Hi, we've got a taker for a complete above-knee leg with an electronically controlled knee. It's a chain of limb clinics that lends legs out for a monthly fee and pays for every repair, so their own fitters must be able to swap worn parts at the bench. They want 1,500 left legs a year. Start with one size: knee centre 460 to 470 mm above the sole, a shoe for a 250 mm foot, and a residual limb about 140 mm wide and 150 mm deep at 160 mm above its end.

Wearers go up to 125 kg, so it's ISO 10328 level P6: 3 million steps, proof loads of 2,490 N at the heel and 2,263 N at the toe, and 50 N m of twist. The knee must swing freely in walking, hold back 90 N m down to 75° of bend for stairs and sitting down, go from free to holding within 0.1 s when someone stumbles, and bend at least 120°. If the power fails it must end up stiff, never loose. A charge lasts a 16-hour day and refills overnight without a plug. It gets rained on and knelt on. People want to cross their legs and change shoes without taking the leg off, and to get trousers over it, so no more than 100 mm wide at the knee. Whole leg under 4.5 kg.

The clinics mix suppliers, so foot and socket have to swap on the usual pyramid connectors (16 mm across the top, 10 mm high, faces at 14°, on a 25 mm radius dome, M8 screws) with 5° of tilt each way. They stock 34 x 2 mm tube. Aim for €5,000 a leg out of our door. We're a machining and moulding shop: we can't lay up or cure carbon, and we don't cut titanium.

## Design

## What a 125 kg step does

I lay the P6 load lines over a leg with its knee axis at 463 mm. The toe's line passes 62 mm ahead of the knee: 2,263 N x 62 mm = 141 N m, pushing the knee straight. The heel's line also passes ahead. So both proof loads land on the extension stop. The 90 N m in bending comes from stairs and sitting down, and needs a controlled resistance. At the socket's floor the heel load bends the leg with about 175 N m.

## The main choices

| Choice | Alternative, at the brief's limits | Taken |
|---|---|---|
| Holding back the knee | Motor drive: 90 N m at 120°/s is 190 W, and it must run backward freely in swing. Disc brake: 20 faces at 15 mm mean radius and 0.1 friction need 3 kN of squeeze | Hydraulic damper; small motors only turn its valves |
| Knee linkage | Four-bar: four pivots to wear and replace | One axis; the damper gives stance security |
| Damper bore | 16 mm: 276 bar for 90 N m at 75° | 20 mm: 177 bar |
| Turning the leg to cross it | Joint under the knee: only twists the foot | Lockable joint above the knee |
| Socket frame | Bought carbon lay-up: hand labour on every leg, against the €5,000 | One moulding in one stock size |
| Foot spring | Steel at 900 MPa: 5.7 mm thick, about 330 g heavier | Carbon leaf from a laminator |

## A damper that holds, and a valve that lets go

The damper's upper pin sits 25 mm behind and 8 mm above the knee axis, its lower pin 173 mm below the axis. The lever is 23.7 mm on the straight knee, 16.2 mm at 75° and 9.3 mm at 90°. A relief valve opens at 200 bar: 20 MPa x 314 mm² = 6.3 kN. That gives 149, 102 and 59 N m. The lever passes zero at 108°; beyond that the wearer is sitting or kneeling.

The piston runs in a steel liner with a 1.5 mm wall (20 x 10 / 1.5 = 133 MPa hoop stress). The oil between liner and cylinder leads to the upper chamber. Each chamber drains through its own rotary spool, so bending and straightening are set separately. Ports, flats and metering grooves are in opposite pairs, so pressure doesn't push a spool aside. That leaves mainly O-ring drag: 25 mm of ring at an estimated 0.2 N/mm, on a 4 mm radius, makes 0.02 N m, and the oil's thrust on the spool's end adds about 0.01; each 10 mm gear motor gives 0.035 N m rated and 0.08 at stall. From free (35°) to stance (74°) takes 39 / 640 = 0.06 s.

The 10 mm rod displaces 2.8 ml over its 36 mm stroke. A spring-loaded store piston of 22 mm gives way 7.4 mm for it, out of 11. Its 6 bar also pushes the rod out with about 45 N, which helps to straighten the knee.

## Knee and shin

The shin frame is milled 7075. Two 4 mm walls, 40 mm apart, carry the axle's bosses; below them the damper's lower pin sits in a solid clevis, and a split clamp grips 42 mm of the tube. The 12 mm axle turns in two flanged bushes; 6.3 kN / (2 x 12 x 8.1 mm) = 32 MPa. The knee head is one piece with its pyramid, so no joint there can loosen.

The extension stop is an acetal block of 12 x 37.5 mm, 23.75 mm ahead of the axis. It takes 141 / 0.02375 = 5.9 kN, or 13.5 MPa. Of its 5 mm height, 3.5 lie in a closed pocket, which keeps it from spreading.

## Connectors, and crossing the legs

Every receiver has a 26 mm pocket. At 5° of tilt a pyramid's corner reaches 12.2 mm from the axis, so it clears.

In the rotation joint, a rotor turns in a one-piece bowl under a threaded ring. A sprung tooth locks it; its sides taper 3°, so the spring takes up play. At 50 N m the tooth carries 2.8 kN on a contact of about 1.9 x 2.1 mm, near 700 MPa. Both faces must be hardened, and this is the joint's weak spot.

## Socket and foot

A soft LDPE inner socket hangs in a windowed PA6-GF30 frame, 7 mm thick at front and back and 8 in the side struts. The metal anchor is screwed to a washer through four spacers, so the nylon carries no screw preload.

The main foot spring is 8 mm thick and 58 mm wide at its bend. The toe proof load acts 126 mm from there: 285 N m, or about 460 MPa. A 7 mm sole spring is bolted below it, with two rubber wedges at the heel.

## Sensing, power and leads

Strain gauges sit on a thin neck inside the tube's lower end and read load and ankle moment. Under the toe's proof load the section through the neck's lead holes sees about 205 MPa, without the peak at the holes' edges. Hall chips read the knee and both spools. All electronics lie in the shin, so no lead crosses the knee.

The 2.6 Ah pack allows 160 mA over 16 hours. The receiver charges at 0.5 A: 2.6 / 0.5 = 5.2 hours plus the taper; 0.3 A would take 8.7. If the pack fails, a 0.33 F capacitor turns the bending valve to stance; that takes 0.4 A x 0.06 s = 0.024 C, and each volt of drop gives 0.33 C.

## Materials and processes at 1,500 a year

| Pieces | Material | Process and what it asks |
|---|---|---|
| Socket frame | PA6-GF30 | Injection moulded; 1° draft, 5° at shut-offs; walls of up to 8 mm, packed long against voids, and gated at the floor, so that each window's weld line falls above it, clear of the struts |
| Five covers | ASA | Injection moulded; 2.4 to 2.8 mm walls |
| Inner socket | LDPE | Drape formed, trimmed |
| Knee head, ankle block | Stainless 420 | Investment cast; blended pockets, fitting faces machined |
| Anchor, adapters, rotation joint, tube receiver | Stainless 420; the lock's button 303, its spring 304 | Turned and milled; spring coiled |
| Axle, pins, spools | Stainless 420 | Turned and ground |
| Shin frame, cylinder | 7075-T6 | Milled and bored |
| Damper caps, store piston | 7075-T6 | Turned |
| Rod, cylinder liner | 42CrMo4 | Turned and ground; rod chromed |
| Piston, gland, valve sleeves, motor plate | Phosphor bronze | Turned, plate milled |
| Store liner | Stainless 303 | Turned and ground |
| Electronics and motor cases | PA12 | Printed; small and nearly all hidden, so no moulds to pay for |
| Tube | 6061-T6 | Sawn from stock |
| Foot shell | Natural rubber | Moulded; 2 mm, stretches over the springs |
| Foot springs | Carbon and epoxy | Laminated outside |
| Store springs; heel wedges; stop block | Spring steel; EPDM; acetal | Coiled; cut; cut |

Stainless replaces titanium because we don't cut it. Pockets in the castings and a bored axle win back some mass.

Bought: seals, bushes, relief and check valves, gear motors, battery, charging receiver, suction valve and screws.

## Assembly and service

The damper is built, filled and bled on its own. It is pinned to the knee head, and both go into the frame before the lower pin and axle. Electronics follow; silicone caps keep the heads of the angle sensor's screws free while its potting gel is poured. Then come tube and covers. The leg is put together from the top: socket, double adapter, rotation joint, the finished knee, and the foot. Alignment comes last.

One M5 screw frees the tube, whose lead unplugs at its top. Covers come off with M3 screws. A worn damper leaves with the knee head, after the angle sensor, axle and lower pin; both damper pins need a press, so each clinic gets a hand press with tools for pins and bushes. Changing the damper, the battery or the calf cover with its charging receiver means resealing the control case, where their plugs lie.

## Check

- **Knee centre, foot:** met; 463 mm, and 245 mm long.
- **Limb:** met for this size, about 140 x 152 mm inside. Other limbs need another mould.
- **P6 strength and life:** to be tested, and the socket frame has the least to spare. With walls of 4.5 and 5.5 mm I estimate 70 MPa at its front window under the proof load. The standard's ultimate test takes up to twice that load, so 140 MPa, and moist PA6-GF30 breaks near 110. The stress falls at least as the wall grows, so 7 and 8 mm leave at most 140 x 5.5 / 8 = 96 MPa. Each of the 3 million steps, at 1,580 N, pulls that spot to 70 x 1,580 / 2,490 x 5.5 / 8 = 31 MPa. Neither figure shows a pass yet: the stress at the window's edge must be worked out on the frame as drawn, and set against the moist nylon's strength at body warmth and its fatigue strength at 3 million cycles, before the mould is cut. If it falls short, the frame needs more section there. The brim still gives some millimetres.
- **90 N m to 75°:** met; at least 102 N m. It falls to nothing at 108°.
- **Free swing:** to be tested.
- **120° of bend:** met, 135°.
- **0.1 s:** valve 0.06 s; with sensing, to be tested.
- **Stiff without power:** not met; the switch to stance is still to be tested. At stance the knee is braked, not locked: 50 N m still bends it at about 100° a second. The valves have no return spring, so this rests on the capacitor, the controller and the motor. Oil at 90 °C also holds the knee at stance. The bending valve needs a spring that turns it and its dead motor fully shut, and a stronger motor to open it. Whether both fit in and under the valve block is still to be checked, and the 0.06 s and the day's charge must then be worked out again.
- **Day's charge, overnight refill:** the day's charge is to be tested, the refill is met. A 16-hour day leaves 8 hours, and an empty pack takes 5.2 at 0.5 A; the other 2.8 are ample for the taper, which is short at so low a current.
- **Rain, kneeling:** sealed cases, and ribs that lead kneeling load past the cells; to be tested.
- **Crossed legs, shoes:** met by the rotation joint, which has no end stop: with its button pressed, the bent shin turns to either side.
- **Width:** met, about 91 mm.
- **Mass:** estimated at 3.7 kg, of which the socket frame's thicker walls take 0.2. The steel may bring it near 4.2, too close to 4.5 for a guess, so this isn't shown: the drawn pieces' masses must be added up, and the leg weighed.
- **Connectors, 5° tilt, 34 mm tube:** met; past 4° one side needs the next longer set screw, and a tube from stock must first be bonded to the receiver with the gauges.
- **Bench repair:** partly met. Tube with its receiver, foot and the other covers swap with keys, and the knee's bushes with the clinic's hand press; damper, battery and calf cover need the control case resealed, and the damper that press too. The leads of damper, battery and charging receiver need sealed plugs outside that case, for which the shin must find room.
- **€5,000:** not costed; bought parts, shop hours and each leg's share of the moulds must be summed before release. The moulded frame, steel adapters and bought-in carbon only at the foot serve it.

The model that follows still lacks two changes: the bending valve's spring with its stronger motor, and the sealed plugs. The spring holds up the leg's release, since a wearer could fall without it. The plugs must be in before the clinics get their legs.

design.py (build123d, millimetres) builds the pieces and their assembly, and ends with product, the parts list, where each made piece names the folder of its shop programs. Its other words: bodies: what moves as one, the first standing still; joins: how the copies of a body hold; joints: a tree, each at 0 in the pose drawn; after: joints that move first; holds_by: the pair that keeps a setting, or hand, or load; lifted: off the floor for this move; stops: copies that meet at the end of a range; loops: pins that close a linkage; springs: their two ends; cables: drawn only; order: each copy with the way it comes from, and how far; show: about six seconds of the product at work; stands: false if it is held, hung or bolted down; mounted: what a wall, door or bench holds; comes_out: pulls right out; flexes: a piece that bends as the hinge; carries: the load of its use; yearly: how many are made in a year; spec: the ratings, loads, sizes and flows of such a product; drives: what moves each axis. Part 1 of 4:

FILE: design.py
"""Above-knee leg prosthesis, left: framed socket, adapters, hydraulic microprocessor knee, tube adapter, spring foot."""
import functools
import math
from bisect import bisect
from itertools import accumulate

from build123d import *


# ---- Skeleton: x runs backward, z up from the sole, y toward the other leg
KNEE_Z = 463
STACK_X = -6  # the thigh's adapters stand ahead of the knee axis
ANKLE_Z, KNEE_TOP_Z, ROTATOR_Z, SOCKET_Z = 150, 489, 515, 560  # crowns of the four pyramid domes
CRANK_X, CRANK_Z = 25, 8  # upper damper pin, from the knee axis
LOWER_PIN_Z = 290
FLEXION, ALIGN = 135, 7
DAMPER_L = math.hypot(CRANK_X, KNEE_Z + CRANK_Z - LOWER_PIN_Z)
DAMPER_LEAN = math.degrees(math.asin(CRANK_X / DAMPER_L))
PRESS, LEAD_IN = 0.025, 0.4  # by which the seat of a bought valve is smaller, and the chamfer at a seat's mouth
DRAFT, SHUT_OFF = 1, 5  # of the mouldings, and of their faces that run on where steel shuts on steel
SLOPE = math.tan(math.radians(DRAFT))

# ---- Modular pyramid and receiver of limb prosthetics, from the dome's crown
DOME_R, DOME_H = 25, 7.5
DOME_BASE_R = math.sqrt(DOME_R**2 - (DOME_R - DOME_H) ** 2)
PYRAMID_W, PYRAMID_H, PYRAMID_D, PYRAMID_LEAN = 16, 10, 18.5, 14
RIM_DROP, RIM_D, POCKET_D, POCKET_TOP = 5, 32, 26, 11
GRIP_D, GRIP_Z = 8, 5  # the four set screws, and where they meet the pyramid
GRIP_R = PYRAMID_W / 2 - (PYRAMID_H - GRIP_Z) * math.tan(math.radians(PYRAMID_LEAN))
GRIP_SHORT, GRIP_LONG = 14, 16  # past 4 degrees of tilt the fitter takes the next longer screw on the side that follows
BARREL_R, BARREL_TOP, BARREL_FLATS, WAIST_D = 12, 12, 33, 30  # the double adapter's heads

# ---- Socket. Rows: z, half width, front, back
LIMB = [(610, 5, -19, -9), (612, 21, -37, 9), (617, 34, -50, 25), (627, 45, -61, 37), (642, 53, -68, 46), (665, 58, -71, 53), (700, 63, -73, 62),
        (737, 68, -74, 70), (772, 72, -76, 80), (812, 76, -78, 90), (822, 77, -82, 94), (836, 78, -89, 98), (910, 81, -93, 102)]
CUP = [(582, 26, -31, 24), (587, 33, -40, 30), (594, 39, -49.5, 34), (604, 45, -58.5, 38), (620, 51, -66.5, 43)]
CUP_FULLNESS = (4, 3.2, 2.6, 2.3, 2.2)  # the cup is squarer toward the anchor
LIMB_FULLNESS, LINER_WALL, SOCKET_WALL, NEST = 2.2, 2, 4.5, 0.3  # the frame's wall at the cup's foot, and its gap to the inner socket
FRAME_WALL, STRUT_WALL = 7, 8  # above the cup, at front and back and at both sides, where the struts carry the stride's moment past the windows
CUP_RIB_T, CUP_RIB_TOP, CUP_RIB_L, CUP_BOSS_D = 4, 605, 140, 18  # ribs across the floor
CUP_TOP = 636  # where the frame leaves the inner socket
# The brim: angle from the back toward the inner side, and height
BRIM = [(0, 829), (30, 830), (60, 824), (90, 818), (120, 820), (150, 826), (180, 836), (205, 856), (230, 886), (255, 899), (280, 897), (303, 880), (323, 850), (343, 828)]
BRIM_OVER_FRAME = 10
FRAME_EDGE = [(-130, 570), (130, 570), (130, 818), (92, 818), (81, 783, 8.5), (30.5, 831, 25), (29.5, 885, 23), (-14, 886, 19), (-20, 835, 22), (-70, 822, 30), (-130, 786)]
TAB_X, TAB_EDGE = 76, [(17, 826), (29, 792.5, 6), (60, 792.5), (60, 826)]  # seen from behind, the sides of the tab at the back
FRONT_WINDOW = [(-130, 641), (-39, 634, 18), (-31, 700, 300), (-26, 788, 19), (-130, 746)]
BACK_WINDOW = [(130, 629), (5, 628, 18), (12, 700, 300), (21, 772, 21), (72, 737, 20), (130, 737)]
WINDOW_START, WINDOW_END, WINDOW_LEAN, WINDOW_R = -105, (0, 24, 635), 3.5, 13  # beyond this the frame's inner side is one wide wall
VALVE_AT, VALVE_WAY = (-47, 13, 620), (-0.5, 0.2, -0.84)  # the middle of the inner socket's flat, and the valve's axis
VALVE_D, VALVE_NUT_D, VALVE_NUT_H, VALVE_WALL = 14, 19, 19, 2.1  # the formed wall is thickest at that flat
VALVE_FLANGE_D, VALVE_FLANGE, VALVE_RING, VALVE_GROOVE, VALVE_KEY, NUT_SLOT = 24, 2.6, (16, 1.5), 1.15, 5, (2.5, 2)
TIE_Z, TIE_D, TIE_L, TIE_HEAD, TIE_SEAL, TIE_SQUEEZE, TIE_SCREW, TIE_BOSS_D, TIE_SEAT_D = (720, 790), 6, 6, (12, 1.5), 1, 0.2, (4, 6), 12, 10  # two binding posts tie the inner socket to the frame
ANCHOR_Z, ANCHOR_D, ANCHOR_RING_H, ANCHOR_H = 572, 38, 10, 16
ANCHOR_THREAD, ANCHOR_PITCH, ANCHOR_SQUARE, ANCHOR_FLANGE, ANCHOR_SCREW, ANCHOR_BLEND = 32, 1.5, 32, 44, 6, 4.5
RECESS_D, RECESS_FLOOR, RECESS_R = 24, -8, 2  # in the socket pyramid's stud
# The screws are tightened on four spacers, so the ribbed floor bears only the stride's moment
SOCKET_FLOOR, SPACER_D, WASHER, WASHER_R, WASHER_HOLE_D, WASHER_T, ANCHOR_SCREW_L, ANCHOR_HEAD_D = 14, 10, (60, 54), 14, 24, 5, 25, 13.44
LUG_W, LUG_X, PINCH_X, PINCH_D, PINCH_SEAT_D, SLIT = 16, 27.5, 22.5, 5, 9, 3  # the pinch clamps of anchor and knee

# ---- Rotation adapter, from the crown of the knee's dome
ROTATOR_D, ROTATOR_RIM_D, ROTATOR_BOWL_R, ROTATOR_BELLY, ROTATOR_TOP_D, ROTATOR_FLANK_R, ROTATOR_EDGE, ROTATOR_TOP = 46, 34, 17.1, 8, 45.2, 120, 0.8, 18.6
ROTATOR_THREAD, ROTATOR_RELIEF_Z, ROTATOR_DECK, ROTATOR_HUB_D, ROTATOR_HUB_TOP, JOURNAL_PLAY = 42, (12.8, 14), 9, 28.6, 12.5, 0.12  # the rotor runs in a trough round the hub that closes the pocket
ROTOR_D, ROTOR_T, ROTOR_BLEND, ROTOR_ROOM_D, ROTOR_ROOM_H, ROTOR_ROOM_R, ROTOR_HOLLOW_D, ROTOR_HOLLOW_H = 40.4, 5.4, 0.6, 33.4, 2.3, 0.5, 24, 8.8
RING_Z, RING_BORE, RING_SLOT = ROTATOR_DECK + ROTOR_T + 0.03, 36, (3, 1)  # the ring is screwed down to this play by its two slots, and locked there
LOCK_ANGLE, LOCK_W, LOCK_FLOOR, LOCK_TRAVEL, LOCK_HEEL, LOCK_NOSE, LOCK_TOE, LOCK_CORNER, LOCK_CHAMFER = 135, 7, 1.5, 2.6, 16.5, 18.7, 19.7, 1.55, 0.95
TOOTH_W, LOCK_TAPER = 5, 3  # degrees a side: the spring takes up the tooth's play, and the wedge locks itself
LOCK_SLIDE_W, LOCK_POCKET_Z = LOCK_W - 0.08, LOCK_FLOOR - 0.1
BUTTON_D, BUTTON_SPIGOT_D, BUTTON_TIP, BUTTON_Z = 5.4, 4.5, 26, 5.1
LOCK_SPRING_D, LOCK_WIRE, LOCK_COILS, LOCK_SPRING_L, LOCK_SPRING_FREE = 2.5, 0.35, 15, 11, 14.3  # it lies in the hollow button

# ---- Knee frame and head
CHANNEL_W, FRAME_W, CHEEK_W, CHEEK_R, BOSS_D, CORNER_R = 40, 48, 61, 16, 26, 6.5
FRONT_X, WEB_T, WEB_Z, LEDGE_X, LEDGE_Z, SHELF_X, SHELF_Z = -31, 3.5, 335, -21.5, (433, 457), -16.5, 450
CLAMP_Z, CLAMP_D, CLAMP_TOP, CLAMP_BLEND, PINCH_Z, SLIT_TOP = 218, 39, 278, 8.5, 238, 256
BASE_X, BASE_TOP, CLEVIS_X, CLEVIS_TOP, CLEVIS_W, CLEVIS_FLOOR, CLEVIS_END = 20, 284, 13, 298, 12.4, -11, 276.5
DUCT_D, DUCT_TOP, LEAD_HOLE_D, LEAD_HOLE_Z, SEAT_X, SEAT_D, SEAT_TAPPED = 7.5, 274, 6, 271, 18.5, 10, 8.5
TUBE_SOCKET_THREAD, TUBE_SOCKET_PITCH, TUBE_SOCKET_L, TUBE_SOCKET_NUT, TUBE_PLUG_D, TUBE_PLUG_L = 8, 0.5, 4, 2, 9.5, 22  # M8 circular connector
FRAME_SIDE = [(-BASE_X, CLAMP_Z), (BASE_X, CLAMP_Z), (BASE_X, PINCH_Z - 13, 8.5), (LUG_X, PINCH_Z - 6, 3), (LUG_X, PINCH_Z + 6, 3), (BASE_X, PINCH_Z + 13, 8.5), (BASE_X, 295, 60), (24, 335, 60),
              (20, 368, 30), (5, 402, 30), (6, 428, 60), (CHEEK_R + 5, KNEE_Z + CHEEK_R, CHEEK_R), (-20, KNEE_Z + CHEEK_R, 12), (FRONT_X, LEDGE_Z[1] + 4, 6), (FRONT_X, WEB_Z - 2, 15), (-BASE_X, CLEVIS_TOP + 3, 15)]
FRAME_SLOTS = [((-12, 318), (-17, 352)), ((8, 314), (10, 350)), ((-17, 372), (-17, 412))]
FRAME_SLOT_W, PEG_D, PEG_BORE, PEGS = 11, 8, 4.6, [(-3, 392), (-3, 338), (-1, 305)]
AXLE_D, AXLE_L, PIN_D, F7 = 12, 56, 8, 0.02  # axle and pins are ground so much under size for their bushes
BEARING_D, BEARING_L, BEARING_FLANGE, BEARING_WALL = 14, 9, 20, 1
HEAD_W, HUB_R, LUG_R, FORK_W, FORK_GAP, FORK_X, NOSE_X = CHANNEL_W - 2 * BEARING_WALL - 0.1, 13, 9.5, 28, 10.4, 15, -30
HEAD_POCKET_X, HEAD_POCKET_W, HEAD_POCKET_TOP, POCKET_R, POCKET_BLEND = (-17, 11.5), 22, 13, 5.5, 2
NOSE_HOLE_D, NOSE_HOLE, AXLE_BORE, AXLE_BORE_L = 13, (-20, 7), 6, 48  # these lighten head and axle
HEAD_FACE = KNEE_TOP_Z - DOME_H - KNEE_Z
BUMPER, BUMPER_X, BUMPER_SUNK, BUMPER_R, BUMPER_PRESS = (12, 37.5, 5), -23.75, 3.5, 3.2, 0.08  # shut in its pocket, it takes the proof load's 141 N m with 14 MPa
NOSE_Z = LEDGE_Z[1] - BUMPER_SUNK + BUMPER[2] - KNEE_Z
HEAD_SIDE = [(NOSE_X, HEAD_FACE, 5), (NOSE_X, NOSE_Z, 0.3), (-12, NOSE_Z, 6.5), (-6, -HUB_R, 10), (6, -HUB_R, 10), (17, CRANK_Z - LUG_R, 6.5), (CRANK_X + LUG_R, CRANK_Z - LUG_R, LUG_R), (CRANK_X + LUG_R, HEAD_FACE, LUG_R)]
AXLE_FLAT, AXLE_FLAT_L, PIN_SEAT = 5.5, 36, PIN_D - F7 - 0.02
AXLE_SCREW, AXLE_SCREW_Y, AXLE_SCREW_LEAN = (5, 6), 15, 45  # the key reaches them from behind, beside the rod

# ---- Damper, from its lower pin along its axis
BARREL_D, BARREL_Z, BORE_D, ROD_D = 30, (15, 133), 20, 10
ROD_UNDER, ROD_CHROME = 0.03, 0.02  # the rod is so much under size with its chrome on, and the chrome's thickness
FLOOR_Z, SLEEVE_Z, SLEEVE_D, JACKET_Z, JACKET_D = 61, (66, 113), 23, 70, 25
GLAND_TOP, CAP_THREAD, CAP_T, SEAL_D, SEAL_ROOM = 127, 27, 3, 14.5, 3.8
GLAND_WAIST_D, GLAND_WAIST_Z = 19, (120, 125.5)
PISTON_TOP, PISTON_H, ROD_THREAD, EYE_D, EYE_W, BUSH_D = 111, 10, 8, 18, 10, 10
PISTON_GROOVE_D, PISTON_GROOVE_W = 15.1, 2.2  # ISO 7425-1
STORE_D, STORE_ROOF, STORE_PISTON_Z, STORE_POCKET_D, BASE_THREAD, BASE_Z, BASE_EYE_W, BASE_RING_FLATS = 22, 53, (34, 49.5), 17.5, 25, (11, 23), 12, 28
STORE_LINER_D, STORE_LINER_Z, STORE_PLAY = 23.5, (24, 49), 0.08  # the rod takes 7.4 of the store piston's 11; the other 1.4 ml are room for oil that is 90 K warmer than at filling
# Two springs, wound opposite ways, hold the oil at 6 bar: that pushes the rod out with 45 N, twice the seals' drag, and straightens the knee. Outside, wire, active coils, free length
STORE_SPRING, INNER_SPRING, STORE_SPRING_Z = (17, 2.2, 7, 47.5), (12, 1.6, 10.5, 47.5), (14, 48)
STORE_NOSE, STORE_NOSE_D, VENT_D, VENT_Y, VENT_PLUG = 1.5, (7.5, 10.5), 1.5, 7.8, (3, 2)
SPANNER_D, SPANNER_L, PISTON_SPANNER, CAP_SPANNER = 2.5, 2, 6.5, 10
BLOCK_X, BLOCK_Z, RIB_W, RIB_BLEND, SLOPE_Z, CHAMBER_D = 34, (40, 112.5), 12, 4.5, (94, 127), 21
RIDGE_CHAMFER, RIDGE_RUN = 2, 31  # along both edges of the ridge that slopes from the valve block up to the barrel
HOLLOW, HOLLOW_BLEND, HOLLOW_CHAMFER = [(10, 120, 5.2), (25.5, 91, 12), (48, 91, 6), (48, 120, 6)], 3, 1.5  # scooped out of the block on each side of that ridge
VALVE_CAP, VALVE_CAP_W, VALVE_CAP_R = [(32, 79.5), (40.5, 79.5, 2.5), (36.5, 90.7, 1), (32, 90.7)], 28.4, 3  # shuts the valve board's slot
PISTON_RING_Z, GLAND_RING_Z, WIPER_Z, STORE_RING_Z, SLEEVE_PORT_Z, SLEEVE_PORT_D = 105.5, 117, 132, 44.5, 110.5, 2.5
SPOOL_X, SPOOL_Y, SPOOL_D, SPOOL_Z, SPOOL_ROOF, SPOOL_WAIST, SPOOL_RING_Z = 23, 8, 8, (41.5, 77), 83, (49, 53.5), 47.4
SPOOL_PLAY, SPOOL_WAIST_D, SPOOL_TIP_D, SPOOL_FLAT, BALANCE_D, SPOOL_SQUEEZE = 0.016, 5.2, 3.5, 2.9, 2, 0.14
SPOOL_SLEEVE_D, SPOOL_MAGNET, SPOOL_MAGNET_Z = 10, (6, 2, 3), 79.5  # each spool turns in a bronze sleeve, and carries a ring magnet: outside, bore, height
DRIVE_SLOT, DRIVE_PLAY, STOP_R, STOP_W, STOP_H, STOP_ARC = (4, 2.65, 0.8), 0.04, 3.6, 1.5, 2, (70, 110)  # the slot for the motor's shaft, and the lug that ends the spool's turn
PORT_D, METER_PORT_D, PLUG_D, PLUG_L, CHECK_D, CHECK_L, CHECK_Z, CHECK_X = 3, 2.5, 4, 4, 4, 6, 80, 11.8  # the jacket's check valve is shut in between its step and the valve sleeve
RELIEF_D, RELIEF_L, FLOOR_CHECK_X, VALVE_STEP = 5.5, 9, -7.5, 1  # the two valves in the lower chamber's floor go in from above, so that its pressure holds them on their steps
BLEED_SCREW, BLEED_X, BLEED_Z, BLEED_TAPPED = (4, 6), 10, 108, 8.2
# Drillings from the back: y, z, the x at which each has broken in, and its bore. Store to each spool; lower chamber; jacket; refill of the jacket
PORTS = [(-SPOOL_Y, 51, 5, PORT_D), (SPOOL_Y, 51, 5, PORT_D), (-SPOOL_Y, 63, 2.5, METER_PORT_D), (SPOOL_Y, 73, 7.5, METER_PORT_D), (-SPOOL_Y, CHECK_Z, 7.5, METER_PORT_D)]
FILLS, FILL_SCREW = [PORTS[0], PORTS[4]], (5, 4)  # the lowest and the highest drilling of the store's side: oil goes in at one, air out at the other
PLUGGED = [port for port in PORTS if port not in FILLS]
METER_W, METER_ANGLE, METER_FLOOR, METER_Z, SPOOL_SHUT = 0.4, 137, 3.7, (PORTS[2][1], PORTS[3][1]), 95  # the metering grooves, and the turn that covers them
FREE, BRAKE, STANCE = 35, 53, 74  # a spool's settings: the shin swings freely, is braked, or yields 100 degrees a second to 50 N m
PLATE_T, PLATE_X, PLATE_W, PLATE_SCREWS, PLATE_TAPPED, MOTOR_SEAT, MOTOR_BOSS = 4, 15.5, 29, (SPOOL_X - 3.2, SPOOL_X + 3.2), 6, 1.6, 4
MOTOR_W, MOTOR_H, MOTOR_FLANGE, MOTOR_GEARS, MOTOR_CAN, MOTOR_BACK, MOTOR_SHAFT, MOTOR_SHAFT_L, MOTOR_APART = 12, 10, 2, 15, 15, 32, 3, 10, 9  # 10 mm gear motor with a flange
MOTOR_Z = BLOCK_Z[0] - PLATE_T
MOTOR_LEAD_Z, MOTOR_LEAD_D = MOTOR_Z - MOTOR_GEARS - MOTOR_CAN, 4

# ---- Electrics
PACK, PACK_Z, CASE_WALL, WING_T, CASE_TAPPED, CASE_SCREWS, CAP_SCREWS = (18.6, 37.2, 68), 408, 1.4, 2.2, 8, [(-25, 438), (-25, 451)], [(-41, -10), (-41, 10)]
PACK_X = FRONT_X - PACK[0] / 2
BOARD_T, MAIN_BOARD, MAIN_BOARD_Z, MAIN_HOLES, STANDOFF = 1.6, (32, 64), 369, [(-12.5, 28.5), (12.5, 28.5), (0, -17)], 3
# Sockets at the main board's edges: across, up, the way that the mouth faces, and the number of ways
SOCKETS = {"battery": (0, 28.5, 180, 3), "angle": (-12.5, 17, -90, 6), "gauges": (12.5, -16, 90, 6), "motors": (9.5, -28.5, 0, 6), "valves": (-9.5, -28.5, 0, 5), "charger": (0, -28.5, 0, 2)}
ANGLE_BOARD, ANGLE_BOARD_DROP, ANGLE_BOARD_Y, ANGLE_HOLES, ANGLE_SOCKET = (18, 39), 11.5, 35, [(-5.5, -18), (5.5, -18)], (0, -27.5, 0, 6)
# The valve board lies in a slot over the spools' magnets; from the middle between the spools
VALVE_BOARD, VALVE_BOARD_AT, VALVE_SOCKET, VALVE_SLOT_Z, VALVE_SLOT_R = (16.5, 22), 3.25, (6.7, 7, 180, 5), (SPOOL_ROOF + 1.2, SPOOL_ROOF + 6.4), 2.2
VALVE_LEAD_W, VALVE_LEAD_X, VALVE_LEAD_Z = 3, 28, VALVE_SLOT_Z[0] + BOARD_T + 1.5  # the notch for its lead
HOLDER_D, HOLDER_H, HOLDER_SUNK, MAGNET_D, MAGNET_H = 8, 6, 3.3, 6, 2.5
CHARGER, CHARGER_AT, CHARGER_MAGNET, CHARGER_SEAT_X = (4, 18, 30), (47.5, 0, 338), (10, 3), 55.5
BOX_WALL, BOX_ROOM, BOX_HEAD, BOX_BOSS_D, BOX_SEAT, LEAD_NOTCH = 1.2, 1.5, 3.3, 5.6, 5.5, (3.4, 2.9)  # the sealed cases: wall, room round and over the board
RESERVE, RESERVE_V, RESERVE_LIFT, RESERVE_LEGS = (17, 28, 7), 3, 2.8, 30  # the capacitor stands over the board's low parts
SOUND_AT, SOUND_D, MEMBRANE, SOUND_HOLE_D, SOUND_HOLES_Y, SOUND_HOLES_Z = (13.8, -1), 5, (7.5, 0.3), 3, 12, (362, 368, 374)  # the beeper's port in the lid, and its way out on the shin plate's inner side
SHAKER, SHAKER_Y, SHAKER_Z, SHAKER_SUNK = (12, 3.4), -10, 345, 0.8  # the vibration motor, behind the frame's web

# ---- Protector. Rows: z, front; then x, y of the front seam, its bulge, x, y of the crease, its bulge, x, y of the back seam
SHIN = [(217, -22.5, -19.5, 11.5, 5.8, 9, 21, 1.7, 23, 9, 25.5), (230, -25, -21.5, 13, 6.3, 13, 22, 1.8, 30.5, 11, 33), (245, -28.5, -22.5, 17, 6.4, 15, 24.5, 1.8, 32, 12, 35),
        (257, -31, -23.5, 20, 6.2, 15, 27, 1.6, 27.5, 14, 30), (275, -35, -24.5, 23.5, 5.8, 16, 30, 1.6, 30.5, 16, 33), (305, -41.5, -26, 28.5, 4.6, 13, 35.5, 2, 39, 17, 41.5),
        (320, -45, -25, 32, 3.8, 11, 38, 2.6, 47.5, 18, 51), (343, -49.5, -22, 35.5, 2.8, 9, 40, 3, 52, 19, 56.5), (360, -51.5, -27, 33.5, 3.4, 7, 40, 3, 47, 20, 51),
        (380, -53, -33, 30.5, 4, 5, 39, 2.4, 40, 23, 44), (402, -51, -37, 26, 4.4, 3, 38, 1.6, 32, 26, 36), (432, -48, -37, 24, 4.4, 2, 37, 1.2, 26, 29, 30)]
COVER_WALL, SEAM, PLATE_TOP, CALF_TOP, CALF_DIP_R = 2.4, 0.3, 405, 359, 45
OPENING = [(-70, 404), (-48, 411), (-20, 425, 60), (10, 429), (10, 404, 14), (33, 369, 60), (52, 352), (70, 352), (70, 450), (-70, 450)]
RIM_BEAD, BEAD_H = [(3, 422), (5, 405, 20), (28, 369, 60), (46, 352), (48, 360), (14, 422)], 1.2  # round the opening for the damper
RIM_CREASE, CREASE_DEPTH = [(4, 402), (9.5, 390, 60), (21.5, 364), (12.5, 388, 60)], 1  # runs out below that bead
CALF_CREASE, SEAM_SCOOP = [(25, 303), (16.5, 271, 60), (12, 239), (20, 271, 60)], [(-27, 320), (-21.5, 285, 60), (-23, 240), (-32, 280)]  # low on each side: toward the back, and along the front seam
SCOOP_DEPTH = 0.8
TONGUES, TONGUE_W, TONGUE_L, TONGUE_T, TONGUE_ROOT = (235, 322, 366), 8, 3, 1.4, 7
SHIN_SCREWS, CALF_SCREW_Z, EAR_X, EAR_Y, EAR_Z, EAR_T, EAR_W = (266, 290), 266, 42.5, 13.5, 338, 4.5, 8
COVER_BOSS, EAR_BOSS, COVER_HOLE_D = (9, 6.2, 3), (7.8, 5.9, 2), 3.4  # across, the well for the head, and its floor
CAP = [(398, -56, -52, 21, 5.5, 2, 43.5, 0.03, 9, 43.8), (420, -58.5, -53.5, 22, 5.4, 2, 44, 0.03, 10, 44.3), (440, -60, -55, 20.5, 5.8, 3, 44, 0.03, 14, 44.3),
       (464, -60.5, -56.5, 18, 6.2, 11, 43.5, 0.03, 20, 43.8), (475, -57.5, -53, 18, 5.9, 7, 42.5, 0.03, 16, 42.8), (486, -53, -49, 16, 5.2, 3, 37.5, 0.03, 11, 37.8)]
CAP_EDGE = [(-70, 400.5), (-51.5, 400.5), (-47.5, 408.5, 6), (-15, 421.5, 90), (30, 425.5), (30, 483.5), (-20, 481.5), (-32.5, 481.5), (-36.5, 490), (-70, 490)]
CAP_WALL, CAP_BEVEL, LID_X, LID_Z, LID_T, CAP_BOSS_D = 2.8, 1.4, -33, 483, 2.5, 8
RIB_X, RIB_Y, RIB_T = -33.7, 22.2, 1.8
CAP_FIELD = [(-47.5, 414, 1), (-50, 463, 3), (-41, 474, 3), (5, 478, 3), (11, 468, 4), (1, 441, 40), (1.5, 428, 1), (-15, 426, 60)]  # sunk into each side
CAP_PANEL = [(-42, 412), (-35.5, 451, 30), (-23, 470, 4), (-7, 470, 6), (-2, 464, 3), (-8, 442, 40), (-10, 420)]  # stands in that field
CAP_BEAD = [(-48.5, 409), (-48.5, 413.6), (-15, 425.6, 60), (7, 427.8), (7, 420), (-15, 415)]  # along its lower edge
CAP_SEAM, FIELD_DEPTH = [(-51, 399), (-56, 464), (-48, 487), (-46.5, 487), (-54.5, 464), (-49.5, 399)], 1.2
KEY_WAY = [(-5, 490), (-4.5, 477, 4), (4.5, 477, 4), (5, 490)]  # through it the key reaches the front set screw

# ---- Tube adapter
TUBE_D, TUBE_BORE, TUBE_Z, RING_H, RING_FREE = 34, 30, (167.5, 260), 3.5, 4
RECEIVER_R, RECEIVER_FLATS = 16, 35
GAUGE_HOLE_D, GAUGE_HOLE_Z = 3, 28.5
GAUGE_D, GAUGE_FLATS, GAUGE_Z, STEM_TOP, STEM_BORE, GAUGE = 28, 26, (19, 31), 77, 22, (0.4, 7, 6)  # from the ankle dome's crown
STEM_MOUTH, STEM_TAPER_Z = 26, (32, 36)  # above the neck the tube takes over the load, and the stem's bore widens

# ---- Foot. Rows: x, outer side, inner side, sole, top, fullness above and below, widest line
FOOT = [(-161, -8, 24, 5, 12, 2.2, 2.2, 8), (-154, -24, 35, 2.5, 16.5, 2.8, 3.2, 8), (-138, -38, 41, 1, 23, 2.8, 4.5, 8), (-110, -47, 45, 0, 38, 2.5, 5.5, 10), (-80, -44, 42, 0.5, 56, 2.2, 5, 13),
        (-48.5, -37, 36, 3.5, 85, 2.1, 4.2, 18), (-20, -35, 35, 6, 118, 2.5, 4, 21), (5, -35, 35, 5, 130, 3.4, 3.6, 22), (35, -33.5, 33.5, 3, 114, 3.4, 3.2, 21),
        (52, -26, 26, 4, 84, 2.5, 2.8, 20), (61, -16, 16, 8, 47, 2, 2.3, 19), (65, -7, 7, 13, 28, 2, 2, 19)]
TOES = [(-178, 30, 24, 12, 24, 33), (-180, 6.5, 6, 9, 19, 34), (-175, -9.5, -9, 8.5, 17, 32), (-165, -24, -22, 8, 16, 28), (-151, -36.5, -34, 7.5, 15, 21)]  # tip x, tip y, root y, half width, height, root height
TOE_ROOT = -106
SHELL_TOP, SHELL_LIP, MOUTH = 85, 2, [(-33, -21, 20), (5, -30.5, 90), (39, -30, 17), (39, 30, 17), (5, 30.5, 90), (-33, 21, 20)]
SHELL_WALL = 2  # solid rubber of 80 Shore A, thinner than a foamed shell so that it peels off its core
ANKLE_D, ANKLE_W, ANKLE_BACK, ANKLE_SHOULDER, ANKLE_BOLTS, ANKLE_BOLT_D, ANKLE_CHAMFER = 43, 30, 13, 136, (125, 102), 8, 2
ANKLE_BLEND, ANKLE_BEAD, ANKLE_BEAD_Z = 3, 1, 93
ANKLE_POCKET_W, ANKLE_POCKET_Z, ANKLE_PLATE = 24, (92, 135), 8  # in its front
ANKLE_SIDE = [(ANKLE_BACK, 88), (ANKLE_BACK, ANKLE_SHOULDER + 2), (-24, ANKLE_SHOULDER + 2), (-24, ANKLE_SHOULDER), (-13.5, ANKLE_SHOULDER, 6), (-6.5, 99, 8), (-8, 93, 4), (-7, 88, 3)]
BLADE_T, BLADE_SPLIT, BLADE_ROOT, BACKING_T, BACKING_W = 8, 6, 12, 3, 18
KICK_Z, KICK_R, KICK = 92, 40, 14  # the blade swings back before its great curve
BLADE_W, BLADE_TOP_W, BLADE_END_W, BLADE_TAPER = 58, 36, 42, 44
SOLE_T, SOLE_R, SOLE_Z, SOLE_TOE, SOLE_BALL, SOLE_RISE, SOLE_RAMP, SOLE_FALL, SOLE_HEEL = 7, 24, 4.5, -143, -108, 8, 50, 1, 53
SOLE_PLAN = [(SOLE_HEEL, -17, 14), (SOLE_HEEL, -2.5), (-30, -2.5, 2.4), (-30, 2.5, 2.4), (SOLE_HEEL, 2.5), (SOLE_HEEL, 17, 14), (-60, 23, 80), (-108, 35, 40), (SOLE_TOE, 27, 7), (SOLE_TOE, 14, 2), (-126, 13, 10), (-116, 2, 10), (-109, 2, 1.9),
             (-109, -2, 1.9), (-118, -2, 14), (-128, 8, 6), (SOLE_TOE, 8, 2), (SOLE_TOE + 2, -22, 16), (-108, -33, 40), (-60, -23, 80)]  # split at heel and toe
SOLE_BOLT_AT, SOLE_BOLT_Y, SOLE_BOLT_D, BLADE_END = 26, 12, 6, 10  # along the ramp
FOOT_FLEX = (-8, 12)  # toes down at heel strike, and toes up at toe-off, when the ball gives 28 mm
HEEL_PROOF, TOE_PROOF, TWIST_PROOF = (2490, -11.3), (2263, 6.5), 50  # ISO 10328, level P6 (125 kg): newtons and the load line's lean toward the back; N m
WEDGE_W, WEDGE_X, HEEL_BED_X, HEEL_LIP_X, POCKET_LIP, TOE_POCKET_X, SHELL_PLAY = 15, (-16, 8), 22, 42, 2.8, -129, 0.1

LOW = (Align.CENTER, Align.CENTER, Align.MIN)
HIGH = (Align.CENTER, Align.CENTER, Align.MAX)
UPRIGHT = Plane((0, 0, 0), x_dir=(0, 0, 1), z_dir=(1, 0, 0))


# ---------------------------------------------------------------- sketches and lofts
def rounded(corners):
    """A flat outline through corners (u, v) or (u, v, radius)."""
    with BuildSketch() as flat:
        Polygon(*[corner[:2] for corner in corners], align=None)
        for u, v, *radius in corners:
            if radius:
                fillet(flat.vertices().sort_by_distance((u, v, 0))[0], radius[0])
    return flat.sketch


def profile(points):
    """A half section to revolve, through (r, z); (r, z, radius) is reached by an arc, which bulges to the left if the radius is positive."""
    with BuildSketch(Plane.XZ) as half:
        with BuildLine():
            for a, b in zip(points, points[1:] + points[:1]):
                RadiusArc(a[:2], b[:2], b[2]) if len(b) > 2 else Line(a[:2], b[:2])
        make_face()
    return half.sketch


def bore(diameter, start, end):
    """A round hole, pin or boss from one point to another."""
    way = Vector(end) - Vector(start)
    return Solid.make_cylinder(diameter / 2, way.length, Plane(start, z_dir=way))


def mouth(diameter, at, outward):
    """The lead-in chamfer of a seat."""
    return Solid.make_cone(diameter / 2 - 0.1, diameter / 2 + LEAD_IN + 0.1, LEAD_IN + 0.2, Plane(at, z_dir=outward).offset(-LEAD_IN - 0.1))


def cross_seat(diameter, x, z, half):
    """A seat through a piece that is 2 x half wide, with a lead-in at each end."""
    return [bore(diameter, (x, -half - 1, z), (x, half + 1, z)), *[mouth(diameter, (x, side * half, z), (0, side, 0)) for side in (-1, 1)]]


def section(x, y0, y1, z0, z1, upper, lower, mid):
    """An oval across x. upper, lower: 2 is an ellipse, 4 nearly square; mid: the height of its widest line."""
    y, half, edges = (y0 + y1) / 2, (y1 - y0) / 2, []
    for high, power in ((z1 - mid, upper), (z0 - mid, lower)):
        turns = [k * math.pi / 400 for k in range(401)]
        fine = [Vector(x, y + half * math.copysign(abs(math.cos(t)) ** (2 / power), math.cos(t)), mid + high * round(math.sin(t), 9) ** (2 / power)) for t in turns]
        run = [0, *accumulate((b - a).length for a, b in zip(fine, fine[1:]))]
        spots = [(bisect(run, s := run[-1] * k / 12) - 1, s) for k in range(1, 12)]
        points = [fine[0], *(fine[i] + (fine[i + 1] - fine[i]) * ((s - run[i]) / (run[i + 1] - run[i])) for i, s in spots), fine[-1]]
        ways = [Vector(0, 0, way * high).normalized() * (run[-1] / 12) for way in (1, -1)]
        edges.append(Edge.make_spline(points, ways, parameters=list(range(13)), scale=False))
    return Wire(edges)


def even(rows, count):
    """Rows at even steps, on curves that pass through the given ones and never overshoot them."""
    steps = [math.hypot(b[0] - a[0], max(abs(v - u) for u, v in zip(a[1:5], b[1:5]))) for a, b in zip(rows, rows[1:])]
    rates = [[(v - u) / h for u, v in zip(a, b)] for a, b, h in zip(rows, rows[1:], steps)]
    slopes = [rates[0], *([2 * p * q / (p + q) if p * q > 0 else 0 for p, q in zip(a, b)] for a, b in zip(rates, rates[1:])), rates[-1]]
    out = []
    for i in range(count):
        s, k = i * sum(steps) / (count - 1), 0
        while k < len(steps) - 1 and s > steps[k]:
            s, k = s - steps[k], k + 1
        t, h = s / steps[k], steps[k]
        out.append([(1 + 2 * t) * (1 - t) ** 2 * a + t * (1 - t) ** 2 * h * p + t * t * (3 - 2 * t) * b + t * t * (t - 1) * h * q for a, b, p, q in zip(rows[k], rows[k + 1], slopes[k], slopes[k + 1])])
    return out


def between(rows, z):
    """The row at a height that lies between two of the given ones."""
    k = bisect([row[0] for row in rows], z)
    return [a + (b - a) * (z - rows[k - 1][0]) / (rows[k][0] - rows[k - 1][0]) for a, b in zip(rows[k - 1], rows[k])]


def inset(rows, wall):
    """The rows of the surface that lies one wall further in."""
    out = []
    for before, row, after in zip([rows[0], *rows], rows, [*rows[1:], rows[-1]]):
        flare = [side * (after[i] - before[i]) / (after[0] - before[0]) for i, side in zip((1, 2, 3, 4), (-1, 1, -1, 1))]
        along = wall * math.sin(math.atan(sum(flare) / 4))
        out.append([row[0] + along, *(row[i] - side * (wall * math.hypot(1, f) - f * along) for i, side, f in zip((1, 2, 3, 4), (-1, 1, -1, 1), flare)), *row[5:]])
    return out


def body(rows, at=Plane.XY):
    return Solid.make_loft([at * section(*row) for row in rows])


def sunk(z, point, depth):
    """A point of a cover's section at height z, moved so far toward the shin's axis."""
    x, y = tuple(point)[:2]
    return Vector(x, y) * (1 - depth / math.hypot(x, y)) + Vector(0, 0, z)


def strip(z, points, wall, sink=0, bevel=0):
    """A cover's section at height z: arcs through points, three to an arc, and back one wall further in. bevel: by how much the outside falls toward both ends."""
    outer, inner = [sunk(z, point, sink + bevel * (k in (0, len(points) - 1))) for k, point in enumerate(points)], [sunk(z, point, wall) for point in points]
    arcs = [Edge.make_three_point_arc(*side[k:k + 3]) for side in (outer, inner[::-1]) for k in range(0, len(points) - 2, 2)]
    return Wire([*arcs[:len(arcs) // 2], Edge.make_line(outer[-1], inner[-1]), *arcs[len(arcs) // 2:], Edge.make_line(inner[0], outer[0])])


def flank(row):
    """Five points of a protector's row, from its front seam over the crease to its back seam."""
    seam, crease, back = Vector(*row[2:4]), Vector(*row[5:7]), Vector(*row[8:10])
    crown = lambda a, b, bulge: (a + b) / 2 + (b - a).normalized().rotate(Axis.Z, 90) * bulge
    return [(p.X, p.Y) for p in (seam, crown(seam, crease, row[4]), crease, crown(crease, back, row[7]), back)]


def across(x, y, crown):
    """Three points of a front or back plate, which ends twice SEAM short of (x, y)."""
    edge = Vector(x, y).rotate(Axis.Z, -math.copysign(math.degrees(2 * SEAM / math.hypot(x, y)), x))
    return [(edge.X, -edge.Y), (crown, 0), (edge.X, edge.Y)]


def prism(corners, half=150):
    """A side view's outline, drawn out to both sides."""
    return extrude(Plane.XZ * rounded(corners), half, both=True, mode=Mode.PRIVATE)


def drafted(corners, start, end):
    """A side view's outline at y = start, drawn out to y = end with draft."""
    return extrude(Plane.XZ.offset(-start) * rounded(corners), abs(end - start), dir=(0, end - start, 0), taper=DRAFT, mode=Mode.PRIVATE)


def pin(diameter, root, tip):
    """A boss or hole of a moulding; the diameter holds at its tip, and it widens toward its root."""
    way = Vector(root) - Vector(tip)
    return Solid.make_cone(diameter / 2, diameter / 2 + SLOPE * way.length, way.length, Plane(tip, z_dir=way))


# ---------------------------------------------------------------- socket
def limb_rows(rows):
    return [(z, -half, half, front, back, LIMB_FULLNESS, LIMB_FULLNESS, (front + back) / 2) for z, half, front, back in rows]


@functools.cache
def limb(depth):
    """The inner socket's outer face, or the face that lies so much further in."""
    return body(inset(even(limb_rows(LIMB), 36), depth), UPRIGHT)


def brim_line(radius, drop=0):
    return Edge.make_spline([Vector(radius, 0, z - drop).rotate(Axis.Z, angle) for angle, z in BRIM], periodic=True, parameters=[angle for angle, _ in BRIM] + [360])


def brim(drop=0):
    return Face.make_surface_from_curves(brim_line(40, drop), brim_line(170, drop))


def valve_place():
    return Plane(VALVE_AT, z_dir=VALVE_WAY)


def flatted(solid, depth):
    """With the flat that the valve seats on, so far under the inner socket's outer face."""
    return solid.split(valve_place().offset(-depth), Keep.BOTTOM)


def valve_hole(diameter, start, end):
    return bore(diameter, valve_place().offset(start).origin, valve_place().offset(end).origin)


@functools.cache
def tie_places():
    """On the inner socket's outer face, in the middle of its inner side, with z pointing out."""
    spots = [max(limb(0).shell().find_intersection_points(Axis((0, 0, z), (0, 1, 0))), key=lambda hit: hit[0].Y) for z in TIE_Z]
    return [Plane(point, z_dir=normal * math.copysign(1, normal.Y)).location for point, normal in spots]


def tie_seat():
    """The spot face of the frame under a binding post's washer; the post ends just short of it."""
    return TIE_L + 0.5 - LINER_WALL - TIE_SEAL + TIE_SQUEEZE


def make_inner_socket():
    with BuildPart() as socket:
        add(flatted(limb(0), 0))
        add(flatted(limb(LINER_WALL), VALVE_WALL), mode=Mode.SUBTRACT)
        split(bisect_by=brim(), keep=Keep.BOTH)
        add(socket.solids().sort_by(Axis.Z)[0], mode=Mode.REPLACE)
        add(valve_hole(VALVE_D + 0.2, -2 * LINER_WALL, 1), mode=Mode.SUBTRACT)
        with Locations(*tie_places()):
            Cylinder(TIE_D / 2 + 0.1, 4 * LINER_WALL, mode=Mode.SUBTRACT)
    return socket.part


def anchor_screws():
    return [Pos(x * ANCHOR_SQUARE / 2, y * ANCHOR_SQUARE / 2) for x in (-1, 1) for y in (-1, 1)]


@functools.cache
def frame_body(depth):
    """The frame's outer face, or the face that lies so much further in: the cup, and from its top the inner socket's shape. The wall's swell lies outside, and runs out toward the cup's foot."""
    rows = even(limb_rows(LIMB), 36)
    upper = lambda depth: inset(rows, depth - NEST - SOCKET_WALL)[sum(row[0] < CUP_TOP for row in rows):]
    cup = even([(*row[:5], fullness, fullness, row[7]) for row, fullness in zip(limb_rows(CUP), CUP_FULLNESS)] + upper(0)[:1], 9)
    swell = lambda wall, z: (wall - SOCKET_WALL) * (1 - depth / SOCKET_WALL) * min(1, (z - CUP[0][0]) / (CUP[-1][0] - CUP[0][0]))
    return body([(z, outer - swell(STRUT_WALL, z), inner + swell(STRUT_WALL, z), fore - swell(FRAME_WALL, z), aft + swell(FRAME_WALL, z), *rest)
                 for z, outer, inner, fore, aft, *rest in inset(cup, depth)[:-1] + upper(depth)], UPRIGHT)


def cup_ribs():
    """Bosses round the four spacers, and a grid of ribs from under the washer to the cup's wall."""
    floor, foot, high = ANCHOR_Z + ANCHOR_H, Pos(STACK_X, 0, CUP[0][0]), CUP_RIB_TOP - CUP[0][0]
    grid = [(Rot(0, 0, angle) * Pos(0, k * ANCHOR_SQUARE / 2), Align.CENTER) for angle in (0, 90) for k in (-1, 0, 1)]
    corners = [(Rot(0, 0, angle) * anchor_screws()[-1] * Rot(0, 0, 45), Align.MIN) for angle in range(0, 360, 90)]
    with BuildPart() as ribs:
        for place, end in grid + corners:
            with BuildSketch(foot * place):
                Rectangle(CUP_RIB_L, CUP_RIB_T + SLOPE * high, align=(end, Align.CENTER))
            extrude(amount=high, taper=DRAFT)
        with Locations(*anchor_screws()):
            add(pin(CUP_BOSS_D, (STACK_X, 0, floor), (STACK_X, 0, CUP_RIB_TOP)))
        extrude(Pos(STACK_X, 0, floor + SOCKET_FLOOR) * washer_plan(1), WASHER_T, mode=Mode.SUBTRACT)
    return ribs.part


@functools.cache
def frame_room():
    """Inside the frame, down to its ribbed floor; two low pads meet the inner socket at the binding posts."""
    with BuildPart() as room:
        add(frame_body(SOCKET_WALL))
        split(bisect_by=Plane.XY.offset(CUP[0][0] + SOCKET_WALL), keep=Keep.TOP)
        extrude(Pos(STACK_X, 0, ANCHOR_Z + ANCHOR_H + CUP_RIB_T) * anchor_flange(2 * CUP_RIB_T), -ANCHOR_H, taper=-DRAFT, mode=Mode.SUBTRACT)
        add(cup_ribs(), mode=Mode.SUBTRACT)
        with Locations(*[place * Pos(0, 0, 0.05) for place in tie_places()]):
            Cone(TIE_BOSS_D / 2, TIE_BOSS_D / 2 + 15, 1, align=LOW, mode=Mode.SUBTRACT)
    return room.part


@functools.cache
def under_edge():
    """All that lies under the frame's upper edge."""
    with BuildPart() as kept:
        with Locations((0, 0, ANCHOR_Z)):
            Box(240, -2 * WINDOW_START, LIMB[-1][0] - ANCHOR_Z, align=LOW)
        with Locations((0, 0, TIE_Z[0])):
            Box(84, 84, LIMB[-1][0], align=LOW, mode=Mode.SUBTRACT)
        split(bisect_by=brim(BRIM_OVER_FRAME), keep=Keep.BOTH)
        add(kept.solids().sort_by(Axis.Z)[0], mode=Mode.REPLACE)
        add(prism(FRAME_EDGE), mode=Mode.INTERSECT)
        with BuildSketch(Plane.YZ.offset(TAB_X)):
            add(rounded(TAB_EDGE))
            mirror(about=Plane.YZ)
        extrude(amount=FRAME_EDGE[1][0] - TAB_X, dir=(1, 0, 0), mode=Mode.SUBTRACT)
    return kept.part


def window(outline):
    with BuildPart() as opening:
        add(drafted(outline, WINDOW_START, 0))
        extrude(opening.faces().sort_by(Axis.Y)[-1], 2 * WINDOW_END[1], taper=SHUT_OFF)
        split(bisect_by=Plane(WINDOW_END, z_dir=Vector(0, 1, 0).rotate(Axis.X, -WINDOW_LEAN)), keep=Keep.BOTTOM)
        fillet([edge for edge in opening.faces().sort_by(Axis.Y)[-1].edges() if abs(edge.center().X) < abs(outline[0][0]) - 5], WINDOW_R)
    return opening.part


def anchor_flange(play=0):
    with BuildSketch() as plan:
        RectangleRounded(ANCHOR_FLANGE + play, ANCHOR_FLANGE + play, (ANCHOR_FLANGE + play - ANCHOR_SQUARE) / 2)
    return plan.sketch


def washer_plan(play=0):
    with BuildSketch() as plan:
        RectangleRounded(WASHER[0] + play, WASHER[1] + play, WASHER_R + play / 2)
    return plan.sketch


def anchor_seat():
    """The pocket for the anchor's flange, and the holes for the spacers."""
    floor = ANCHOR_Z + ANCHOR_H
    with BuildPart() as pocket:
        extrude(Pos(STACK_X, 0, floor) * anchor_flange(0.3), -ANCHOR_H, taper=-DRAFT)
        with Locations(*anchor_screws()):
            add(pin(SPACER_D + 0.2, (STACK_X, 0, floor), (STACK_X, 0, floor + SOCKET_FLOOR)))
    return pocket.part


def spot_faces():
    return [Solid.make_cone(TIE_SEAT_D / 2, TIE_SEAT_D / 2 + 3, 6, Plane(place).offset(tie_seat())) for place in tie_places()]


def make_socket_frame():
    """A thin shell, one piece with the ribbed floor that the anchor is bolted to. The holes for the valve and the binding posts are drilled to suit the inner socket."""
    with BuildPart() as frame:
        add(frame_body(0))
        add([frame_room(), anchor_seat()], mode=Mode.SUBTRACT)
        add(under_edge(), mode=Mode.INTERSECT)
        add([window(FRONT_WINDOW), window(BACK_WINDOW), valve_hole(VALVE_NUT_D + 1, -1, 30), *spot_faces()], mode=Mode.SUBTRACT)
        with Locations(*tie_places()):
            Cylinder(TIE_D / 2 + 0.15, 2 * TIE_L, mode=Mode.SUBTRACT)
    return frame.part


# ---------------------------------------------------------------- protector
@functools.cache
def shin_rows():
    """With one row under the covers' lower edge, so that they run out smoothly there."""
    rows = even(SHIN, 36)
    return [[2 * a - b for a, b in zip(*rows[:2])], *rows]


def shin_row(z):
    return between(even(SHIN, 200), z)


def front(row):
    return across(*row[2:4], row[1])


def rear(row):
    return across(*row[8:10], row[10])


@functools.cache
def shin_shell(outline, wall, sink=0):
    return Solid.make_loft([strip(row[0], outline(row), wall, sink) for row in shin_rows()])


def rooted(feature, outline):
    """A boss or rib that ends in the middle of its cover's wall."""
    return feature - shin_shell(outline, COVER_WALL / 2, -12)


def plate_screws():
    """Each: the face that its boss stands on, the way out, the boss's length and its sizes."""
    return [(Vector(-SEAT_X, 0, z), Vector(-1, 0, 0), -SEAT_X - shin_row(z)[1] + 2, COVER_BOSS) for z in SHIN_SCREWS]

def calf_screws():
    return [(Vector(SEAT_X, 0, CALF_SCREW_Z), Vector(1, 0, 0), shin_row(CALF_SCREW_Z)[10] - SEAT_X + 2, COVER_BOSS), *[(Vector(EAR_X + EAR_T, y, EAR_Z), Vector(1, 0, 0), 10, EAR_BOSS) for y in (-EAR_Y, EAR_Y)]]


def screw_bosses(screws, outline):
    return [rooted(pin(sizes[0], foot + out * length, foot), outline) for foot, out, length, sizes in screws]


def screw_holes(screws):
    return [hole for foot, out, length, (_, well, floor) in screws for hole in (pin(well, foot + out * length, foot + out * floor), pin(COVER_HOLE_D, foot, foot + out * floor))]


def make_shin_plate():
    with BuildPart() as plate:
        add(shin_shell(front, COVER_WALL))
        split(bisect_by=Plane.XY.offset(SHIN[0][0]), keep=Keep.TOP)
        split(bisect_by=Plane((SHIN[-2][1], 0, PLATE_TOP), z_dir=(SLOPE, 0, 1)), keep=Keep.BOTTOM)
        for z in TONGUES:  # its edges are relieved for the roots of the side covers' tongues
            low, high = shin_row(z - TONGUE_W / 2 - 1), shin_row(z + TONGUE_W / 2 + 1)
            add(prism([(low[2] - 0.1, low[0]), (0, low[0] - 1), (0, high[0] + 1), (high[2] - 0.1, high[0])]), mode=Mode.SUBTRACT)
        add(screw_bosses(plate_screws(), front))
        add(screw_holes(plate_screws()), mode=Mode.SUBTRACT)
        add([pin(SOUND_HOLE_D, (FRONT_X, SOUND_HOLES_Y, z), (shin_row(z)[1], SOUND_HOLES_Y, z)) for z in SOUND_HOLES_Z], mode=Mode.SUBTRACT)
    return plate.part


def ear_seat():
    """The face on which the calf cover's two upper screws bear."""
    return EAR_X + EAR_T + EAR_BOSS[2]


def tongue_corners(z):
    """The section of a side cover's tongue, which the shin plate traps: its tip, along the plate's underside, up to the seam, and round its root."""
    row = shin_row(z)
    underside, side = Edge.make_three_point_arc(*[sunk(z, point, COVER_WALL + SEAM) for point in front(row)]), Edge.make_three_point_arc(*flank(row)[:3])
    centre, radius = underside.arc_center, underside.radius
    lip, down = Vector(row[2] + 0.75 * SEAM, row[3] - SEAM / 4, z), Vector(0, -1, 0).rotate(Axis.Z, DRAFT - SHUT_OFF)
    reach = (centre - lip).dot(down)
    heel = lip + down * (reach - math.sqrt(reach**2 + radius**2 - (centre - lip).length ** 2))
    tip, root = centre + (heel - centre).rotate(Axis.Z, math.degrees(TONGUE_L / radius)), sunk(z, side.position_at(TONGUE_ROOT, PositionMode.LENGTH), COVER_WALL / 2)
    return [tip, heel, lip, root, root - Vector(0.5, COVER_WALL, 0), sunk(z, tip, TONGUE_T)]


def tongue(z):
    ends = [[corner + Vector(0, 0, side * SLOPE * (corner.Y - shin_row(z)[3])) for corner in tongue_corners(z + side * TONGUE_W / 2)] for side in (-1, 1)]
    return Solid.make_loft([Wire.make_polygon(end) for end in ends], ruled=True)


def cover_ear():
    """The calf cover is screwed to it."""
    with BuildPart() as ear:
        with BuildSketch(Plane((EAR_X + EAR_T / 2, 2 * EAR_Y + 1, EAR_Z), x_dir=(1, 0, 0), z_dir=(0, -1, 0))):
            RectangleRounded(EAR_T + 0.4, EAR_W + 0.4, 0.8)
        extrude(amount=EAR_Y + 1 + EAR_W / 2, taper=DRAFT)
    return ear.part


@functools.cache
def side_cover():
    with BuildPart() as cover:
        add(shin_shell(flank, COVER_WALL))
        add(shin_shell(flank, CREASE_DEPTH, -1) & prism(RIM_CREASE), mode=Mode.SUBTRACT)
        add(shin_shell(flank, SCOOP_DEPTH, -1) & prism(CALF_CREASE), mode=Mode.SUBTRACT)
        add(shin_shell(flank, SCOOP_DEPTH, -1).rotate(Axis.Z, 0.5) & prism(SEAM_SCOOP), mode=Mode.SUBTRACT)  # it runs out over the seam
        add(shin_shell(flank, COVER_WALL / 2, -BEAD_H) & prism(RIM_BEAD))
        add(drafted(OPENING, FRAME_W / 4, FRAME_W), mode=Mode.SUBTRACT)
        split(bisect_by=Plane((0, SHIN[0][6], SHIN[0][0]), z_dir=(0, SLOPE, 1)), keep=Keep.TOP)
        add([tongue(z) for z in TONGUES])
        for x, z in PEGS:  # hollow pegs that stand in the frame's wall
            root, shoulder, tip = (x, shin_row(z)[6] + 4, z), (x, FRAME_W / 2, z), (x, CHANNEL_W / 2, z)
            add(rooted(pin(PEG_D + 1.6, root, shoulder) + pin(PEG_D - 0.3, shoulder, tip) - pin(PEG_BORE, tip, root), flank))
        add(rooted(cover_ear(), flank))
        add(bore(4, (EAR_X - 1, EAR_Y, EAR_Z), (EAR_X + EAR_T + 1, EAR_Y, EAR_Z)), mode=Mode.SUBTRACT)
    return cover.part


def make_inner_cover():
    with BuildPart() as cover:
        add(side_cover())
        add(pin(9.4, (PINCH_X, 0, PINCH_Z), (PINCH_X, 40, PINCH_Z)), mode=Mode.SUBTRACT)  # the key reaches the tube clamp
    return cover.part


def make_outer_cover():
    with BuildPart() as cover:
        add(mirror(side_cover(), Plane.XZ, mode=Mode.PRIVATE))
    return cover.part


def charger_magnet_place():
    return Pos(CHARGER_SEAT_X - BOX_WALL, 0, CHARGER_AT[2]) * Rot(0, -90, 0)


def make_calf_cover():
    pad, top = Vector(CHARGER_AT) + Vector(CHARGER[0] / 2, 0, 0), CALF_TOP + CALF_DIP_R
    with BuildPart() as cover:
        add(shin_shell(rear, COVER_WALL))
        split(bisect_by=Plane.XY.offset(SHIN[0][0]), keep=Keep.TOP)
        split(bisect_by=Plane.XY.offset(top), keep=Keep.BOTTOM)
        add(pin(2 * CALF_DIP_R, (SEAT_X, 0, top), (CHARGER_SEAT_X, 0, top)), mode=Mode.SUBTRACT)
        add(rooted(pin(CHARGER_MAGNET[0] + 4, pad + Vector(10, 0, 0), pad), rear))  # the charging receiver is bonded on this collar
        with Locations(CHARGER_AT):
            Box(CHARGER[0], CHARGER[1] + 0.6, CHARGER[2] + 0.6, mode=Mode.SUBTRACT)
        add(pin(CHARGER_MAGNET[0] + 0.15, pad, charger_magnet_place().position), mode=Mode.SUBTRACT)  # a magnet holds the charger on a flat
        split(bisect_by=Plane.YZ.offset(CHARGER_SEAT_X), keep=Keep.BOTTOM)
        add(screw_bosses(calf_screws(), rear))
        add(screw_holes(calf_screws()), mode=Mode.SUBTRACT)
    return cover.part


def cap_outline(row):
    side = flank(row)
    return [(x, -y) for x, y in side[::-1]] + [(row[1], 0)] + side


@functools.cache
def cap_shell(wall, sink=0, bevel=0):
    return Solid.make_loft([strip(row[0], cap_outline(row), wall, sink, bevel) for row in even(CAP, 12)])


def key_way():
    return extrude(Plane.YZ.offset(LID_X + 1) * rounded(KEY_WAY), 30, dir=(-1, 0, 0), mode=Mode.PRIVATE)


def make_knee_cap():
    """Its inside opens toward the back, and its outside toward both sides."""
    outside, seat = cap_shell(CAP_WALL - 0.8, -25), CAP_SCREWS[0][0] - CAP_BOSS_D / 2
    with BuildPart() as cap:
        add(cap_shell(CAP_WALL, 0, CAP_BEVEL))
        add(prism([(x, LID_Z + (x - seat) * SLOPE) for x in (CAP[0][1], LID_X + 1)] + [(LID_X + 1, LID_Z + LID_T + 0.3), (CAP[0][1], LID_Z + LID_T + 0.3)], 32) - outside)  # the lid over the battery
        for y in (-RIB_Y, RIB_Y):  # kneeling loads the frame through these ribs, and spares the cells
            with BuildSketch(Plane((RIB_X, y, sum(LEDGE_Z) / 2), x_dir=(0, 1, 0), z_dir=(-1, 0, 0)), mode=Mode.PRIVATE) as rib:
                RectangleRounded(RIB_T, LEDGE_Z[1] - LEDGE_Z[0] - 2, 0.5)
            add(extrude(rib.sketch, RIB_X - CAP[0][1], taper=-DRAFT, mode=Mode.PRIVATE) - outside)
        add(cap_shell(CAP_WALL - 0.8, -BEAD_H) & prism(CAP_BEAD))
        add(drafted(CAP_EDGE, 0, 60) + drafted(CAP_EDGE, 0, -60), mode=Mode.INTERSECT)
        split(bisect_by=Plane.XY.offset(LID_Z + LID_T), keep=Keep.BOTTOM)
        skin = cap_shell(FIELD_DEPTH, -2)
        add([skin & (prism(CAP_FIELD) - prism(CAP_PANEL)), skin & prism(CAP_SEAM), key_way()], mode=Mode.SUBTRACT)
        with Locations(*[(x, y, LID_Z) for x, y in CAP_SCREWS]):
            Cylinder(COVER_HOLE_D / 2, 2 * CAP_WALL, mode=Mode.SUBTRACT)
    return cap.part


# ---------------------------------------------------------------- foot shell
def toe(tip, y, root, half, high, rise):
    length = TOE_ROOT - tip
    rows = [(0, 0.25, 0.4, 0.62), (1.5, 0.6, 0.25, 0.8), (5, 0.9, 0.14, 0.93), (11, 1, 0.1, 1), (0.38 * length, 1, 0.2, 1.1), (0.55 * length, 1, 0.3, (1.25 * high + 0.6 * rise) / 2 / high + 0.2), (length, 0.8, 0.45, rise / high)]
    middle = lambda s: y + (root - y) * (s / length) ** 2
    return body(even([(tip + s, middle(s) - w * half, middle(s) + w * half, low * high, top * high, 2.2, 2.2, (low + top) * high / 2) for s, w, low, top in rows], 18))


@functools.cache
def foot_outside():
    with BuildPart() as foot:
        add(body(even(FOOT, 40)))
        split(bisect_by=Plane.XY.offset(SHELL_TOP), keep=Keep.BOTTOM)
        for row in TOES:
            add(toe(*row))
    return foot.part


@functools.cache
def foot_room():
    with BuildPart() as room:
        add(body(inset(even(FOOT, 40), SHELL_WALL)[2:]))
        split(bisect_by=Plane.XY.offset(SHELL_TOP - SHELL_LIP), keep=Keep.BOTTOM)
        with BuildSketch(Plane.XY.offset(SHELL_TOP)):
            add(rounded(MOUTH))
        extrude(amount=-SHELL_LIP - 1)
        heel = sole_heel().offset(-SOLE_T / 2)
        under = lambda x: heel.origin.Z + (x - heel.origin.X) * heel.x_dir.Z / heel.x_dir.X
        over = lambda x: under(x) + SOLE_T + SHELL_PLAY
        tip, end, roof = SOLE_TOE - SHELL_PLAY, SOLE_HEEL + SHELL_PLAY, SOLE_Z + SOLE_T + SHELL_PLAY
        # The sole spring lies on solid beds, its toes in a flat pocket and its heel against a stop, under a lip with a lead-in
        add(prism([(SOLE_BALL, 0), (SOLE_BALL, SOLE_Z), (tip, SOLE_Z), (tip, roof), (TOE_POCKET_X, roof), (TOE_POCKET_X, roof + POCKET_LIP), (tip - POCKET_LIP, roof + POCKET_LIP), (tip - POCKET_LIP, 40), (-180, 40), (-180, 0)]), mode=Mode.SUBTRACT)
        add(prism([(HEEL_BED_X, 0), (HEEL_BED_X, under(HEEL_BED_X)), (end, under(end)), (end, over(end)), (HEEL_LIP_X, over(HEEL_LIP_X)), (HEEL_LIP_X, over(HEEL_LIP_X) + POCKET_LIP / 2),
                   (end, over(end) + 2 * POCKET_LIP), (70, over(end) + 2 * POCKET_LIP), (70, 0)]), mode=Mode.SUBTRACT)
    return room.part


def make_foot_shell():
    with BuildPart() as shell:
        add(foot_outside())
        add(foot_room(), mode=Mode.SUBTRACT)
    return shell.part
